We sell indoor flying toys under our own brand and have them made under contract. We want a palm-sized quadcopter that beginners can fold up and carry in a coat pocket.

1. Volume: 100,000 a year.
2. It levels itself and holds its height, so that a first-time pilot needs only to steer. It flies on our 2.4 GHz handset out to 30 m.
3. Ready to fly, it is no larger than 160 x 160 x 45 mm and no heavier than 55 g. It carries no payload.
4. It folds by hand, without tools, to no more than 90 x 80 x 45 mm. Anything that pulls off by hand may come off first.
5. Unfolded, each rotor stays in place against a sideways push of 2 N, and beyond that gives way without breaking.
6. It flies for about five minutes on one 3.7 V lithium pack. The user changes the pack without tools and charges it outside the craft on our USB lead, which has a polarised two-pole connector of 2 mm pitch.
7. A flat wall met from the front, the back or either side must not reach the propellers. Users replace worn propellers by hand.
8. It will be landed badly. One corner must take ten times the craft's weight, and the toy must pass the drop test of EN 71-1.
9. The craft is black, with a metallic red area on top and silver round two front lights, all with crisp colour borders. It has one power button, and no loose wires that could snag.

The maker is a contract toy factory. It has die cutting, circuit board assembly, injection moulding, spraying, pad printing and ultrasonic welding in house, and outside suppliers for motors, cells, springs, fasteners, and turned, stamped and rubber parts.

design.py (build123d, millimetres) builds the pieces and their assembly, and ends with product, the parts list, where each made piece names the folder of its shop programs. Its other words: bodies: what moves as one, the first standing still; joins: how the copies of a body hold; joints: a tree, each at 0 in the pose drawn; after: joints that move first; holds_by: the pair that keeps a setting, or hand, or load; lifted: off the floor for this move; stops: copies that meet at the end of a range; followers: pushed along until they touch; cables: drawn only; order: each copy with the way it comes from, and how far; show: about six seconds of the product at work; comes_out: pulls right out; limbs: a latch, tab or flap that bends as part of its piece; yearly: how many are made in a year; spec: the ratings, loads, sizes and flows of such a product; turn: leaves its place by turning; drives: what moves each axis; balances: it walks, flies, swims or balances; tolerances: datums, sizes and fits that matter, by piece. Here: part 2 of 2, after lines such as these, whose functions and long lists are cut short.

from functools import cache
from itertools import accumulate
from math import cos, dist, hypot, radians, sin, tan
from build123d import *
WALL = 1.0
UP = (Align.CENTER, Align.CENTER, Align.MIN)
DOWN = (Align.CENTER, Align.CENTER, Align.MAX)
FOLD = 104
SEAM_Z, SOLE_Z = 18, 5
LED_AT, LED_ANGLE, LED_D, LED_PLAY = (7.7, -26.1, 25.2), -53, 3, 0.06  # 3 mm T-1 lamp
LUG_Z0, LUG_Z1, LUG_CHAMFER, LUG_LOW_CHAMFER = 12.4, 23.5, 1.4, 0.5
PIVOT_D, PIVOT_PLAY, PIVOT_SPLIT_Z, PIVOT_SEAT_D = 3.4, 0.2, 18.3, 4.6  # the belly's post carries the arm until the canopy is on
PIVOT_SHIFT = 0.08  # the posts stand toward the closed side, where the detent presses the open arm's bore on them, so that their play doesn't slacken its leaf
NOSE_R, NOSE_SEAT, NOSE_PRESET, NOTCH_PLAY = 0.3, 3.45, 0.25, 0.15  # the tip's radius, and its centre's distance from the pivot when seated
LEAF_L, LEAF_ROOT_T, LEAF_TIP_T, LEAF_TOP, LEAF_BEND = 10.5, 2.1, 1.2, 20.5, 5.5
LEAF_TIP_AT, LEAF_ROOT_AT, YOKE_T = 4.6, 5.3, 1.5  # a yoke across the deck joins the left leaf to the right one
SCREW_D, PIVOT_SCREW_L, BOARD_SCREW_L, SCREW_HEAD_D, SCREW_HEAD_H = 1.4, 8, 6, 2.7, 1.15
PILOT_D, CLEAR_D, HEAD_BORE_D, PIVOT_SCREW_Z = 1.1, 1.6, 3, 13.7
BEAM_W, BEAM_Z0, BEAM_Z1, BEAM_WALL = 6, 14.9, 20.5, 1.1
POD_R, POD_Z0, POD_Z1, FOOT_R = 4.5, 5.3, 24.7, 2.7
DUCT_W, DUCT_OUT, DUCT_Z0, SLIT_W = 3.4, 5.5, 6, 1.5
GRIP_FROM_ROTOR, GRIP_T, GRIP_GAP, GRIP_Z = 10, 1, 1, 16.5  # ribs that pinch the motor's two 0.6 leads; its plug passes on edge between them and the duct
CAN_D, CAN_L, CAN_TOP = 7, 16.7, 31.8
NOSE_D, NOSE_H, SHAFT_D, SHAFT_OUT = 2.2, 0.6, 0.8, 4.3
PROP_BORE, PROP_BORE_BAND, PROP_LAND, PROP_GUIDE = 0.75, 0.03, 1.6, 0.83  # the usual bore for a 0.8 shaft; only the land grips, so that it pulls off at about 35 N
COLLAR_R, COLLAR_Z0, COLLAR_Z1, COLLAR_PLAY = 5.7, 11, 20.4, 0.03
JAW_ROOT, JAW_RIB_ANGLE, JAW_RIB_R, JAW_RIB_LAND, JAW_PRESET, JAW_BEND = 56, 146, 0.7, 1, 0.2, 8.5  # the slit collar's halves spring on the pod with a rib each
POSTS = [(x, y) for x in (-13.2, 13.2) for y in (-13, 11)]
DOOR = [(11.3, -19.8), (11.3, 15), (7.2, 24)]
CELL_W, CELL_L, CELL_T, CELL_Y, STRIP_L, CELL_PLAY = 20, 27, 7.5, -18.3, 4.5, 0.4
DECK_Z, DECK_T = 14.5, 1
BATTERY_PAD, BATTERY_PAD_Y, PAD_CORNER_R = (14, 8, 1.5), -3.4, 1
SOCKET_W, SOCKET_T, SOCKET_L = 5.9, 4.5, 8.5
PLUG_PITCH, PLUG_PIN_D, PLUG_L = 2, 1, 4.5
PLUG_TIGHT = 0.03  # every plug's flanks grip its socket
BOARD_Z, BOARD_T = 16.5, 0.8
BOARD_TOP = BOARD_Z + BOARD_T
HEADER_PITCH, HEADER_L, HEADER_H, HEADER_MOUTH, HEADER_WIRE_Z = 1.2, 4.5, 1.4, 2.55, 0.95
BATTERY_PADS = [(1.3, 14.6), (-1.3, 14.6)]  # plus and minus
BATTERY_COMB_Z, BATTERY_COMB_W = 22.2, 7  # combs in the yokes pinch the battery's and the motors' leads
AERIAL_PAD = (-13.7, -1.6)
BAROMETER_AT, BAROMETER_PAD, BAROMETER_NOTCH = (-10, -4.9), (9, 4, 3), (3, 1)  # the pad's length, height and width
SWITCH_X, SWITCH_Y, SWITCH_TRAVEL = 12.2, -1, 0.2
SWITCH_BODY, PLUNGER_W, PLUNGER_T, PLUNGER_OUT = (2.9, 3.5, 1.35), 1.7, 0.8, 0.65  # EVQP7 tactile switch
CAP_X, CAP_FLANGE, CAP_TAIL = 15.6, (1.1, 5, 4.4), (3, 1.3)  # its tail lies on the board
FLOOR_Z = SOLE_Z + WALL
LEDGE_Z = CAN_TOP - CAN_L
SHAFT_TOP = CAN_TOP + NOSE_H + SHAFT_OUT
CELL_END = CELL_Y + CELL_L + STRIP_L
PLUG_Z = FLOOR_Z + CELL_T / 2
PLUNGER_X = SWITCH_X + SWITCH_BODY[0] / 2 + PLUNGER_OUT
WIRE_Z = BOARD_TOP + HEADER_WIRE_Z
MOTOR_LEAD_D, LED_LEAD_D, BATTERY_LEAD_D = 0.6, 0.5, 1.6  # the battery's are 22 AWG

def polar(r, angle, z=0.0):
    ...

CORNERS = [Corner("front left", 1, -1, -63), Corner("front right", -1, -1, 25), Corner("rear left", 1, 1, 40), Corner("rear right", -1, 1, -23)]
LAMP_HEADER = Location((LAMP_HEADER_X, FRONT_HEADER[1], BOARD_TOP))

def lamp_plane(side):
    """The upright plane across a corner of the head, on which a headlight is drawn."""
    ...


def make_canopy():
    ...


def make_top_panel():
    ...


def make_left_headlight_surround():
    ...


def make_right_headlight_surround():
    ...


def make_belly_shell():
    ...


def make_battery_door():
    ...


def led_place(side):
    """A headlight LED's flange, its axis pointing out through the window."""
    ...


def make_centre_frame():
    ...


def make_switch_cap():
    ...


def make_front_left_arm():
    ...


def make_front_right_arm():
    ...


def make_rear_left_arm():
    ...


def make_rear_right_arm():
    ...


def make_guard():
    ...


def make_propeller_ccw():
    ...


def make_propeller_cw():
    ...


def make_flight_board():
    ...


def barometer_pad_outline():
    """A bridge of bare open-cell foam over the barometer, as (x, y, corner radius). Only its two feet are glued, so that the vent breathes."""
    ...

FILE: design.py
def battery_pad_outline():
    return [(x * BATTERY_PAD[0] / 2, y * BATTERY_PAD[1] / 2, PAD_CORNER_R) for x, y in ((-1, -1), (1, -1), (1, 1), (-1, 1))]


def foam_pad(outline, thickness):
    with BuildPart() as pad:
        with BuildSketch() as blank:
            Polygon(*[(x, y) for x, y, _ in outline], align=None)
            for x, y, r in outline:
                fillet(blank.vertices().sort_by_distance((x, y, 0))[0], r)
        extrude(amount=thickness)
    return pad.part


def make_barometer_pad():
    return foam_pad(barometer_pad_outline(), BAROMETER_PAD[2])


def make_battery_pad():
    return foam_pad(battery_pad_outline(), BATTERY_PAD[2])


# ---------------------------------------------------------------- bought parts

def make_motor_can():
    with BuildPart() as can:
        Cylinder(CAN_D / 2, CAN_L, align=DOWN)
        fillet(can.edges().group_by(Axis.Z)[-1], 0.5)
        Cylinder(NOSE_D / 2, NOSE_H, align=UP)
        with Locations((0, 0, NOSE_H)):
            Hole(SHAFT_D / 2 + 0.03, CAN_L - 1.5)
    return can.part


def make_motor_shaft():
    with BuildPart() as shaft:
        with Locations((0, 0, NOSE_H + SHAFT_OUT)):
            Cylinder(SHAFT_D / 2, SHAFT_OUT + CAN_L - 1.55, align=DOWN)
        chamfer(shaft.edges().group_by(Axis.Z)[-1], 0.1)
    return shaft.part


def make_screw(length):
    with BuildPart() as screw:
        Cylinder(SCREW_HEAD_D / 2, SCREW_HEAD_H, align=UP)
        fillet(screw.edges().group_by(Axis.Z)[-1], 0.5)
        with Locations((0, 0, SCREW_HEAD_H)):
            Box(1.5, 0.35, 1.2, mode=Mode.SUBTRACT)
            Box(0.35, 1.5, 1.2, mode=Mode.SUBTRACT)
        Cylinder(SCREW_D / 2, length - 1.1, align=DOWN)
        with Locations((0, 0, -length)):
            Cone(0.15, SCREW_D / 2, 1.1, align=UP)
    return screw.part


def make_led():
    with BuildPart() as led:
        Cylinder(1.9, 1, align=UP)
        Cylinder(LED_D / 2, 3.7, align=UP)
        with Locations((0, 0, 3.7)):
            Sphere(LED_D / 2)
        with Locations((-1.25, 0), (1.25, 0)):
            Box(0.5, 0.5, 4, align=DOWN)
    return led.part


def make_switch_body():
    with BuildPart() as body:
        Box(*SWITCH_BODY, align=UP)
        with Locations((SWITCH_BODY[0] / 2, 0, SEAM_Z - BOARD_TOP)):
            Box(2 * (1 + SWITCH_TRAVEL), PLUNGER_W + 0.06, PLUNGER_T + 0.06, mode=Mode.SUBTRACT)
    return body.part


def make_switch_slider():
    with BuildPart() as plunger:
        Box(PLUNGER_OUT + 1, PLUNGER_W, PLUNGER_T, align=(Align.MAX, Align.CENTER, Align.CENTER))
    return plunger.part


def make_header_plug(ways, tight=PLUG_TIGHT):
    """It is pressed down into its socket; the leads leave toward -y."""
    with BuildPart() as plug:
        with Locations((0, 0.4 - HEADER_MOUTH, 0.35)):
            Box(HEADER_PITCH * ways + 0.8 + tight, HEADER_L - 1.3, HEADER_H - 0.2, align=(Align.CENTER, Align.MIN, Align.MIN))
            Box(HEADER_PITCH, HEADER_L - 0.8, HEADER_H - 0.2, align=(Align.CENTER, Align.MIN, Align.MIN))  # key
    return plug.part


def make_header_socket(ways):
    with BuildPart() as socket:
        with Locations((0, -HEADER_MOUTH)):
            Box(HEADER_PITCH * ways + 1.8, HEADER_L, HEADER_H, align=(Align.CENTER, Align.MIN, Align.MIN))
        add(make_header_plug(ways, tight=0), mode=Mode.SUBTRACT)
        with Locations((0, -HEADER_MOUTH, HEADER_WIRE_Z - MOTOR_LEAD_D / 2)):
            Box(HEADER_PITCH * ways, 1, HEADER_H, align=UP, mode=Mode.SUBTRACT)
    return socket.part


def make_battery_plug(tight=PLUG_TIGHT):
    """It stands out of the pack's end along +y."""
    with BuildPart() as plug:
        with BuildSketch(Plane.XZ):
            Rectangle(SOCKET_W - 1 + tight, SOCKET_T - 1.2)
            with Locations((0, SOCKET_T / 2 - 0.5)):
                Rectangle(1.1, 1)  # key
        extrude(amount=-PLUG_L)
        with Locations(Plane.XZ.offset(-PLUG_L).rotated((0, 0, 180))):
            with GridLocations(PLUG_PITCH, 0, 2, 1):
                Hole(PLUG_PIN_D / 2, PLUG_L - 0.7)
    return plug.part


def make_battery_socket():
    with BuildPart() as socket:
        Box(SOCKET_W, SOCKET_L, SOCKET_T, align=(Align.CENTER, Align.MIN, Align.CENTER))
        add(make_battery_plug(tight=0), mode=Mode.SUBTRACT)
        with Locations((0, SOCKET_L - 2)):
            with GridLocations(SOCKET_W, 1.2, 2, 3):
                Cylinder(0.3, SOCKET_T, mode=Mode.SUBTRACT)  # finger grips
    return socket.part


def make_battery():
    with BuildPart() as battery:
        Box(CELL_W, CELL_L + STRIP_L, CELL_T, align=(Align.CENTER, Align.MIN, Align.MIN))  # the pouch, and a hard cap over its protection strip
        fillet(battery.edges().filter_by(Axis.Y), 2)
        fillet([e for face in battery.faces().filter_by(Axis.Y) for e in face.edges()], 0.8)
    return battery.part


if __name__ == "__main__":
    guard, can, shaft, led = make_guard(), make_motor_can(), make_motor_shaft(), make_led()
    pivot_screw, board_screw = make_screw(PIVOT_SCREW_L), make_screw(BOARD_SCREW_L)
    motor_socket, motor_plug = make_header_socket(2), make_header_plug(2)
    propeller_cw, propeller_ccw = make_propeller_cw(), make_propeller_ccw()
    clockwise, anticlockwise = ([c for c in CORNERS if c.spins == way] for way in (-1, 1))
    on_top = Pos(0, 0, CAN_TOP)

    assembly = Compound(children=[
        Location((0, 0, 0)) * make_belly_shell(),  # Belly shell-1
        Location((0, 0, 0)) * make_canopy(),  # Canopy-1
        Location((0, 0, 0)) * make_top_panel(),  # Top panel-1
        lamp_plane(1).location * make_left_headlight_surround(),  # Left headlight surround-1
        lamp_plane(-1).location * make_right_headlight_surround(),  # Right headlight surround-1
        Location((0, 0, 0)) * make_centre_frame(),  # Centre frame-1
        Location((0, 0, 0)) * make_battery_door(),  # Battery door-1
        CORNERS[0].at_pivot * make_front_left_arm(),  # Front left arm-1
        CORNERS[1].at_pivot * make_front_right_arm(),  # Front right arm-1
        CORNERS[2].at_pivot * make_rear_left_arm(),  # Rear left arm-1
        CORNERS[3].at_pivot * make_rear_right_arm(),  # Rear right arm-1
        *[c.at_rotor * guard for c in CORNERS],  # Guard
        *[c.at_rotor * on_top * can for c in clockwise],  # Motor CW
        *[c.at_rotor * on_top * can for c in anticlockwise],  # Motor CCW
        *[c.at_rotor * on_top * shaft for c in clockwise],  # Motor shaft CW
        *[c.at_rotor * on_top * shaft for c in anticlockwise],  # Motor shaft CCW
        *[Location(c.rotor, (0, 0, c.blades)) * propeller_cw for c in clockwise],  # Propeller CW
        *[Location(c.rotor, (0, 0, c.blades)) * propeller_ccw for c in anticlockwise],  # Propeller CCW
        Location((0, 0, BOARD_Z)) * make_flight_board(),  # Flight board-1
        Location((BAROMETER_AT[0], BAROMETER_AT[1] + BAROMETER_PAD[2] / 2, BOARD_TOP), (90, 0, 0)) * make_barometer_pad(),  # Barometer pad-1
        Location((SWITCH_X, SWITCH_Y, BOARD_TOP)) * make_switch_body(),  # Power switch-1
        Location((PLUNGER_X, SWITCH_Y, SEAM_Z)) * make_switch_slider(),  # Power switch slider-1
        Location((CAP_X, SWITCH_Y, SEAM_Z)) * make_switch_cap(),  # Switch cap-1
        *[led_place(side) * led for side in (1, -1)],  # Headlight LED
        *[c.header * motor_socket for c in CORNERS],  # Motor socket
        *[c.header * motor_plug for c in CORNERS],  # Motor plug
        LAMP_HEADER * make_header_socket(4),  # Lamp socket-1
        LAMP_HEADER * make_header_plug(4),  # Lamp plug-1
        Location((0, CELL_END, PLUG_Z)) * make_battery_socket(),  # Battery socket-1
        Location((0, CELL_END, PLUG_Z)) * make_battery_plug(),  # Battery plug-1
        Location((0, CELL_Y, FLOOR_Z)) * make_battery(),  # Battery-1
        Location((0, BATTERY_PAD_Y, DECK_Z - BATTERY_PAD[2])) * make_battery_pad(),  # Battery pad-1
        *[Location(c.point(0, -PIVOT_SHIFT, PIVOT_SCREW_Z), (180, 0, 0)) * pivot_screw for c in CORNERS],  # Pivot screw
        *[Location((x, y, BOARD_TOP)) * board_screw for x, y in POSTS],  # Board screw
    ])


def copy_of(piece, corner):
    """The name of the copy that stands at a corner."""
    if piece == "Arm":
        return f"{corner.name.capitalize()} arm-1"
    if piece in ("Guard", "Motor socket", "Motor plug"):
        return f"{piece}-{CORNERS.index(corner) + 1}"
    return f"{piece} {'CCW' if corner.spins > 0 else 'CW'}-{1 if corner.end < 0 else 2}"


def motor_lead(c, k):
    """Lead k of a motor: down from the can, up the duct, along the beam, through the gallery under the hub, in a loop of slack, and through the comb to its plug."""
    arm_body, inward, ahead = f"{c.name} arm", polar(1, c.heading + 180), Vector(0, -c.end, 0)
    v, gallery_z = (0.5 - k) * MOTOR_LEAD_D, LUG_Z0 + WALL + 0.55
    riser, round_post = c.length - DUCT_OUT + WALL + 0.45, PIVOT_SEAT_D / 2 + PIVOT_SHIFT + 0.7 - v
    plug = (c.header * Pos((k - 0.5) * HEADER_PITCH, 0.4 - HEADER_MOUTH, HEADER_WIRE_Z)).position
    comb = Vector((c.comb.X + plug.X) / 2, c.comb.Y, WIRE_Z)
    rising, falling = c.point(-9.4, -round_post, WIRE_Z - 1), comb - ahead * 3.4 + Vector(0, 0, 2.5)
    crest = (rising + falling) / 2
    return {"d": MOTOR_LEAD_D, "finish": f"{(('red', 'blue'), ('white', 'black'))[c.spins > 0][k]} plastic", "through": [
        [arm_body, c.point(riser + 4.6, v, LEDGE_Z), (0, 0, -1)],
        [arm_body, c.point(riser + 4.6, v, 12.5), (0, 0, -1)],
        [arm_body, c.point(riser + 2.3, v, 10.2), inward],
        [arm_body, c.point(riser, v, 12.5), (0, 0, 1)],
        [arm_body, c.point(riser, v, BEAM_Z0 - 0.1), (0, 0, 1)],
        [arm_body, c.point(riser - 2.4, v, GRIP_Z + 0.8), inward],
        [arm_body, c.point(c.length - GRIP_FROM_ROTOR - GRIP_T / 2, v, GRIP_Z + 0.8), inward],
        [arm_body, c.point(5.7, 0.7 + v, 16.4), inward + Vector(0, 0, -0.5)],
        [arm_body, c.point(3.6 - 0.7 * v, 0.7 * v - 0.1, 15.1), c.point(-0.6, -0.7, -0.45) - c.pivot],
        ["body", c.point(0, 0, gallery_z + 0.15) + polar(round_post, c.heading - 45 * c.folds), c.point(-0.7, -0.7, -0.15) - c.pivot],
        ["body", c.point(0, -round_post, gallery_z), inward],
        ["body", c.point(-6.5, -round_post, gallery_z), inward],
        ["body", rising, (0, 0, 1)],
        ["body", (crest.X, crest.Y, SLACK_TOP), (falling.X - rising.X, falling.Y - rising.Y, 0)],
        ["body", falling, (0, 0, -1)],
        ["body", comb - ahead * 0.9, ahead],
        ["body", plug, ahead]]}


def led_lead(side, k):
    place = led_place(side)
    leg = place * Pos(side * (2.5 * k - 1.25), 0, -4)
    plug = (LAMP_HEADER * Pos(side * (k + 0.5) * HEADER_PITCH, 0.4 - HEADER_MOUTH, HEADER_WIRE_Z)).position
    return {"d": LED_LEAD_D, "finish": ("red plastic", "black plastic")[k], "through": [
        ["body", leg.position, -place.z_axis.direction], ["body", plug + Vector(side * 0.8, -5, 3.5), (-side * 0.3, 0.2, -1)], ["body", plug + Vector(0, -1.5, 0), (0, 1, 0)], ["body", plug, (0, 1, 0)]]}


def battery_lead(side):
    """From the board through its comb, and in a loop in the tail to the socket. The 35 mm beyond the comb let cell and socket come right out of the hatch, where the fingers part them."""
    (x, y), comb_y = BATTERY_PADS[side < 0], CORNERS[2].comb.Y
    bend, loop_y = (BATTERY_COMB_Z - PLUG_Z) / 2, CELL_END + SOCKET_L + 7.5
    return {"d": BATTERY_LEAD_D, "finish": "red plastic" if side > 0 else "black plastic", "through": [
        ["body", (x, y, BOARD_TOP), (0, 0, 1)],
        ["body", (side * BATTERY_LEAD_D / 2, comb_y - YOKE_T / 2, BATTERY_COMB_Z), (0, 1, 0)],
        ["body", (side * BATTERY_LEAD_D / 2, loop_y, BATTERY_COMB_Z), (0, 1, 0)],
        ["body", (side * PLUG_PITCH / 2, loop_y + bend, PLUG_Z + bend), (0, 0, -1)],
        ["body", (side * PLUG_PITCH / 2, loop_y, PLUG_Z), (0, -1, 0)],
        ["body", (side * PLUG_PITCH / 2, CELL_END + SOCKET_L, PLUG_Z), (0, -1, 0)]]}


def detent(c):
    root, tip = c.leaf_root + Vector(0, c.end * 0.1, (DECK_Z + LEAF_TOP) / 2), c.at_nose(NOSE_SEAT, 0)
    xs, ys = sorted((root.X - c.side * (LEAF_ROOT_T / 2 + 0.8), tip.X + c.side * 1.5)), sorted((root.Y, tip.Y + c.end * 2))
    return {"name": f"{c.name} detent", "of": "Centre frame-1", "box": [(xs[0], ys[0], DECK_Z - 0.1), (xs[1], ys[1], LEAF_TOP + 0.1)], "at": root, "axis": (0, 0, -c.folds), "range": [0, LEAF_BEND]}


def jaw(c, way):
    root, reach = polar(POD_R, way * JAW_ROOT, (COLLAR_Z0 + COLLAR_Z1) / 2), COLLAR_R + 0.5
    low, high = sorted((way * 0.5, way * reach))
    return {"name": f"{c.name} jaw {'A' if way > 0 else 'B'}", "of": copy_of("Guard", c), "box": [(-reach, low, COLLAR_Z0 - 0.1), (root.X, high, COLLAR_Z1 + 0.1)],
            "at": (c.at_rotor * Pos(root)).position, "axis": (0, 0, -way), "range": [0, JAW_BEND]}


def put(*copies, way=(0, 0, 1), travel=40):
    return {"put": list(copies), "from": way, "travel": travel}


def moulded(folder, material="ABS", finish="black plastic"):
    return {"folder": folder, "material": material, "finish": finish}


def everywhere(joint, value, corners=CORNERS):
    return {f"{c.name} {joint}": value for c in corners}


def screw(length, grams):
    return {"bought": f"thread-forming pan head screw for plastics {SCREW_D} x {length}, cross recess", "material": "steel", "finish": "blackened steel", "grams": grams,
            "threads": [{"male": True, "d": SCREW_D, "pitch": -0.5, "from": [0, 0, 0], "to": [0, 0, -length]}]}


def connector(name, grams):
    return {"bought": name, "material": "PA6", "finish": "white plastic", "grams": grams}


SLACK_TOP = 23.5  # folding draws 5.5 mm of lead from the loop into the gallery
GUARD_OFF = 32
BELOW = (0, 0, -1)
SOCKETS, PLUGS = ([*[copy_of(f"Motor {half}", c) for c in CORNERS], f"Lamp {half}-1"] for half in ("socket", "plug"))
MOTOR = "coreless motor 7 x 16.7, shaft 0.8, 3.7 V, 47000 rpm, 2.8 A stalled, "
BATTERY = "lithium polymer flight battery 752030, 3.7 V, 300 mAh, 30C (60C burst), with protection strip that trips at 12 A and a BT2.0 plug in its end cap"
SWITCH = "tactile push button switch EVQP7, side-operated, surface mount, 0.2 travel, 2.2 N, 12 V 50 mA"

product = {
    "name": "Folding toy quadcopter",
    "yearly": 100000,
    "pieces": {
        "Belly shell": moulded("belly_shell"),
        "Canopy": moulded("canopy"),
        "Top panel": moulded("top_panel", finish="#c2101c paint"),
        "Left headlight surround": moulded("left_headlight_surround", finish="#d0d2d4 paint"),
        "Right headlight surround": moulded("right_headlight_surround", finish="#d0d2d4 paint"),
        "Centre frame": moulded("centre_frame"),
        "Battery door": moulded("battery_door"),
        "Switch cap": moulded("switch_cap", finish="#c9a366 plastic"),
        "Front left arm": moulded("front_left_arm"),
        "Front right arm": moulded("front_right_arm"),
        "Rear left arm": moulded("rear_left_arm"),
        "Rear right arm": moulded("rear_right_arm"),
        "Guard": moulded("guard", "PP"),
        "Propeller CW": moulded("propeller_cw", "PA6"),
        "Propeller CCW": moulded("propeller_ccw", "PA6"),
        "Flight board": {"folder": "flight_board", "material": "FR4", "finish": "black"},
        "Barometer pad": {"folder": "barometer_pad", "material": "foam", "finish": "dark grey foam"},
        "Battery pad": {"folder": "battery_pad", "material": "foam", "finish": "dark grey foam"},
        "Motor CW": {"bought": MOTOR + "clockwise", "material": "steel, nickel plated", "finish": "nickel", "grams": 2.8},
        "Motor CCW": {"bought": MOTOR + "anticlockwise", "material": "steel, nickel plated", "finish": "nickel", "grams": 2.8},
        "Motor shaft CW": {"bought": MOTOR + "clockwise", "material": "stainless steel", "finish": "steel", "grams": 0.08},
        "Motor shaft CCW": {"bought": MOTOR + "anticlockwise", "material": "stainless steel", "finish": "steel", "grams": 0.08},
        "Power switch": {"bought": SWITCH, "material": "steel", "finish": "steel", "grams": 0.04},
        "Power switch slider": {"bought": SWITCH, "material": "PA6", "finish": "black plastic", "grams": 0.01},
        "Headlight LED": {"bought": "LED 3 mm, blue, 3 V 20 mA", "material": "epoxy", "finish": "clear", "grams": 0.12},
        "Motor socket": connector("Pico-EZmate 1.2 mm board socket, 2 ways, keyed, 3 A", 0.04),
        "Motor plug": connector("Pico-EZmate 1.2 mm plug, 2 ways, keyed, 3 A", 0.02),
        "Lamp socket": connector("Pico-EZmate 1.2 mm board socket, 4 ways, keyed, 2 A", 0.06),
        "Lamp plug": connector("Pico-EZmate 1.2 mm plug, 4 ways, keyed, 2 A", 0.04),
        "Battery socket": connector("BT2.0 cable socket on 22 AWG leads, polarised, two 1.0 mm banana pins, 9 A (15 A burst)", 0.25),
        "Battery": {"bought": BATTERY, "material": "foil pouch, lithium polymer", "finish": "silver foil", "grams": 8.3},
        "Battery plug": connector(BATTERY, 0.15),
        "Pivot screw": screw(PIVOT_SCREW_L, 0.11),
        "Board screw": screw(BOARD_SCREW_L, 0.09),
    },
    "bodies": {
        "body": ["Belly shell-1"],
        "button": ["Switch cap-1"],
        "switch": ["Power switch slider-1"],
        **{f"{c.name} arm": [copy_of("Arm", c), copy_of("Motor", c)] for c in CORNERS},
        **{f"{c.name} guard": [copy_of("Guard", c)] for c in CORNERS},
        **{f"{c.name} propeller": [copy_of("Motor shaft", c), copy_of("Propeller", c)] for c in CORNERS},
    },
    "joins": [
        ["Top panel-1", "Canopy-1", "glue"],
        ["Left headlight surround-1", "Canopy-1", "glue"],
        ["Right headlight surround-1", "Canopy-1", "glue"],
        ["Battery door-1", "Belly shell-1", "snap"],
        ["Battery pad-1", "Centre frame-1", "glue"],  # self-adhesive
        ["Barometer pad-1", "Flight board-1", "glue"],
        ["Power switch-1", "Flight board-1", "solder"],
        *[[socket, "Flight board-1", "solder"] for socket in SOCKETS],
        *[[plug, socket, "press"] for plug, socket in zip(PLUGS, SOCKETS)],  # their sprung contacts hold them
        ["Battery socket-1", "Battery plug-1", "press"],  # its sprung contacts hold it, and it is pulled for charging
        *[[f"Headlight LED-{k}", "Centre frame-1", "glue"] for k in (1, 2)],
        *[[copy_of("Motor", c), copy_of("Arm", c), "press"] for c in CORNERS],
        *[[copy_of("Propeller", c), copy_of("Motor shaft", c), "press"] for c in CORNERS],
    ],
    "joints": [
        # an arm folds all the way only with its guard pulled off and its propeller turned clear
        *[{"name": f"{c.name} fold", "type": "hinge", "on": "body", "moves": f"{c.name} arm", "at": c.point(0, 0, SEAM_Z), "axis": [0, 0, c.folds], "range": [0, FOLD], "holds_by": [f"{c.name} detent", copy_of("Arm", c)],
           "after": {f"{c.name} guard": GUARD_OFF, f"{c.name} rotor": c.spins * (c.heading - c.blades) % 180}, "lifted": True} for c in CORNERS],
        *[{"name": f"{c.name} rotor", "type": "hinge", "on": f"{c.name} arm", "moves": f"{c.name} propeller", "at": c.rotor + Vector(0, 0, CAN_TOP), "axis": [0, 0, c.spins]} for c in CORNERS],
        *[{"name": f"{c.name} guard", "type": "slide", "on": f"{c.name} arm", "moves": f"{c.name} guard", "at": c.rotor + Vector(0, 0, COLLAR_Z0), "axis": BELOW, "range": [0, GUARD_OFF], "comes_out": True, "lifted": True,
           "holds_by": [copy_of("Guard", c), copy_of("Arm", c)]} for c in CORNERS],
        {"name": "power", "type": "slide", "on": "body", "moves": "button", "at": [CAP_X, SWITCH_Y, SEAM_Z], "axis": [-1, 0, 0], "range": [0, SWITCH_TRAVEL]},
        {"name": "plunger", "type": "slide", "on": "body", "moves": "switch", "at": [PLUNGER_X, SWITCH_Y, SEAM_Z], "axis": [-1, 0, 0], "range": [0, SWITCH_TRAVEL]},
    ],
    "stops": [
        *[{"joint": f"{c.name} fold", "at": at, "between": [copy_of("Arm", c), "Belly shell-1"]} for c in CORNERS for at in (0, FOLD)],
        *[{"joint": f"{c.name} guard", "at": 0, "between": [f"{c.name} jaw A", copy_of("Arm", c)]} for c in CORNERS],
        {"joint": "power", "at": 0, "between": ["Switch cap-1", "Belly shell-1"]},
        {"joint": "plunger", "at": SWITCH_TRAVEL, "between": ["Power switch slider-1", "Power switch-1"]},
    ],
    "limbs": [limb for c in CORNERS for limb in (detent(c), jaw(c, 1), jaw(c, -1))],
    "followers": [
        *[{"joint": f"{c.name} {limb}", "between": [f"{c.name} {limb}", copy_of("Arm", c)], "toward": -1} for c in CORNERS for limb in ("detent", "jaw A", "jaw B")],
        {"joint": "plunger", "between": ["Power switch slider-1", "Switch cap-1"], "toward": -1},  # the switch's dome pushes it back
    ],
    "drives": [{"joint": f"{c.name} rotor", "by": [copy_of("Motor", c), copy_of("Motor shaft", c)], "rated": 0.0007, "peak": 0.002, "speed": 47000 * 6, "brake": False} for c in CORNERS],
    "balances": True,
    "tolerances": {f"Propeller {hand}": {"features": [{"at": [0, 0, SHAFT_TOP - PROP_LAND / 2], "d": PROP_BORE, "size": [-PROP_BORE_BAND, PROP_BORE_BAND]}]} for hand in ("CW", "CCW")},
    # VBAT: the cell, 3.7 V (4.2 full), 9 A steadily and cut off at 12 A by the pack's protection strip, through plug, socket and 22 AWG leads to pads J1; about 3 A in hover, 4.6 A at full throttle, 11.2 A if all four motors stall.
    # Motors: each lies between VBAT and a 5.7 A low-side MOSFET (Q1 to Q4) with a flywheel diode, on its own pair of leads and 3 A plug (J2 to J5); 1.1 A running, 2.8 A stalled.
    # Shunt R15 gives the controller the cell's current: it limits that to 9 A, and cuts the motors within 0.2 s when a jammed rotor draws more than its throttle asks.
    # VSW: VBAT behind MOSFET Q6, 60 mA. The button turns Q6 on, and the controller holds it on through Q7. It feeds the regulator, and both headlight LEDs on their leads and plug J6 (driver Q5).
    # +3V0: regulator U5, 25 mA, for controller U1, gyroscope and accelerometer U2, barometer U3, and radio U4 with its wire aerial on J7.
    # Stop: at the next press the controller cuts the motors and lets go of Q6; resistors then hold all four gates low. There are no brakes or encoders.
    "cables": [
        *[motor_lead(c, k) for c in CORNERS for k in (0, 1)],
        *[led_lead(side, k) for side in (1, -1) for k in (0, 1)],
        *[battery_lead(side) for side in (1, -1)],
        {"d": LED_LEAD_D, "finish": "white plastic", "through": [["body", (*AERIAL_PAD, BOARD_TOP), (0, 0, 1)], ["body", (-12.5, 8, 24), (0.15, 1, 0)], ["body", (-4, 28, 25), (0.5, 1, 0)]]},  # quarter-wave aerial
    ],
    "order": [
        {"put": ["Belly shell-1"]},
        # each arm stands on its post, with its leads laid into the belly, before the frame's leaves come down into the hubs' notches
        *[step for c in CORNERS for step in ({"group": f"{c.name} limb", "steps": [{"put": [copy_of("Arm", c)]}, put(copy_of("Motor", c), copy_of("Motor shaft", c), travel=20)]}, put(f"@{c.name} limb"))],
        {"group": "frame", "steps": [{"put": ["Centre frame-1"]}, put("Battery pad-1", way=BELOW, travel=15), put("Headlight LED-1", "Headlight LED-2", travel=10)]},
        put("@frame"),
        {"group": "board", "steps": [{"put": ["Flight board-1"]}, put("Power switch-1", "Power switch slider-1", travel=10), put(*SOCKETS, travel=10), put("Barometer pad-1", travel=10)]},
        put("@board"),
        put(*[f"Board screw-{k}" for k in (1, 2, 3, 4)]),
        put(*PLUGS, travel=15),
        put("Switch cap-1", travel=15),
        {"group": "top", "steps": [{"put": ["Canopy-1"]}, put("Left headlight surround-1", way=lamp_plane(1).z_dir, travel=15), put("Right headlight surround-1", way=lamp_plane(-1).z_dir, travel=15), put("Top panel-1", travel=20)]},
        put("@top"),
        put(*[f"Pivot screw-{k}" for k in (1, 2, 3, 4)], way=BELOW, travel=20),
        put(*[copy_of("Guard", c) for c in CORNERS], way=BELOW, travel=GUARD_OFF),
        put(*[copy_of("Propeller", c) for c in CORNERS], travel=10),
        # the socket hangs out of the hatch on its leads, and is pushed on there
        {"group": "pack", "steps": [{"put": ["Battery-1", "Battery plug-1"]}, put("Battery socket-1", way=(0, 1, 0), travel=10)]},
        put("@pack", way=BELOW, travel=20),
        {"put": ["Battery door-1"], "turn": {"at": [0, DOOR[-1][1], SOLE_Z + WALL / 2], "axis": [1, 0, 0], "angle": 14}, "path": [[0, -1.5, -0.55], [0, 0, -20]]},
    ],
    "show": [
        {"move": everywhere("fold", 85, CORNERS[:2]), "seconds": 0.7},
        {"move": everywhere("fold", 0, CORNERS[:2]), "seconds": 0.7},
        {"move": everywhere("fold", 70, CORNERS[2:]), "seconds": 0.7},
        {"move": everywhere("fold", 0, CORNERS[2:]), "seconds": 0.7},
        {"move": {"power": SWITCH_TRAVEL}, "seconds": 0.2},
        {"move": {"power": 0}, "seconds": 0.2},
        {"light": True, "seconds": 0.3},
        {"move": everywhere("rotor", 3600), "seconds": 3, "steady": True},
    ],
    "spec": {"grams": 41, "size": [140, 140, 40], "volts": 3.7, "watts": 12, "run_hours": 0.08,
             "loads": [{"on": copy_of("Motor", c), "newtons": 0.19, "way": [0, 0, 1], "at": c.rotor + Vector(0, 0, CAN_TOP)} for c in CORNERS]},
}
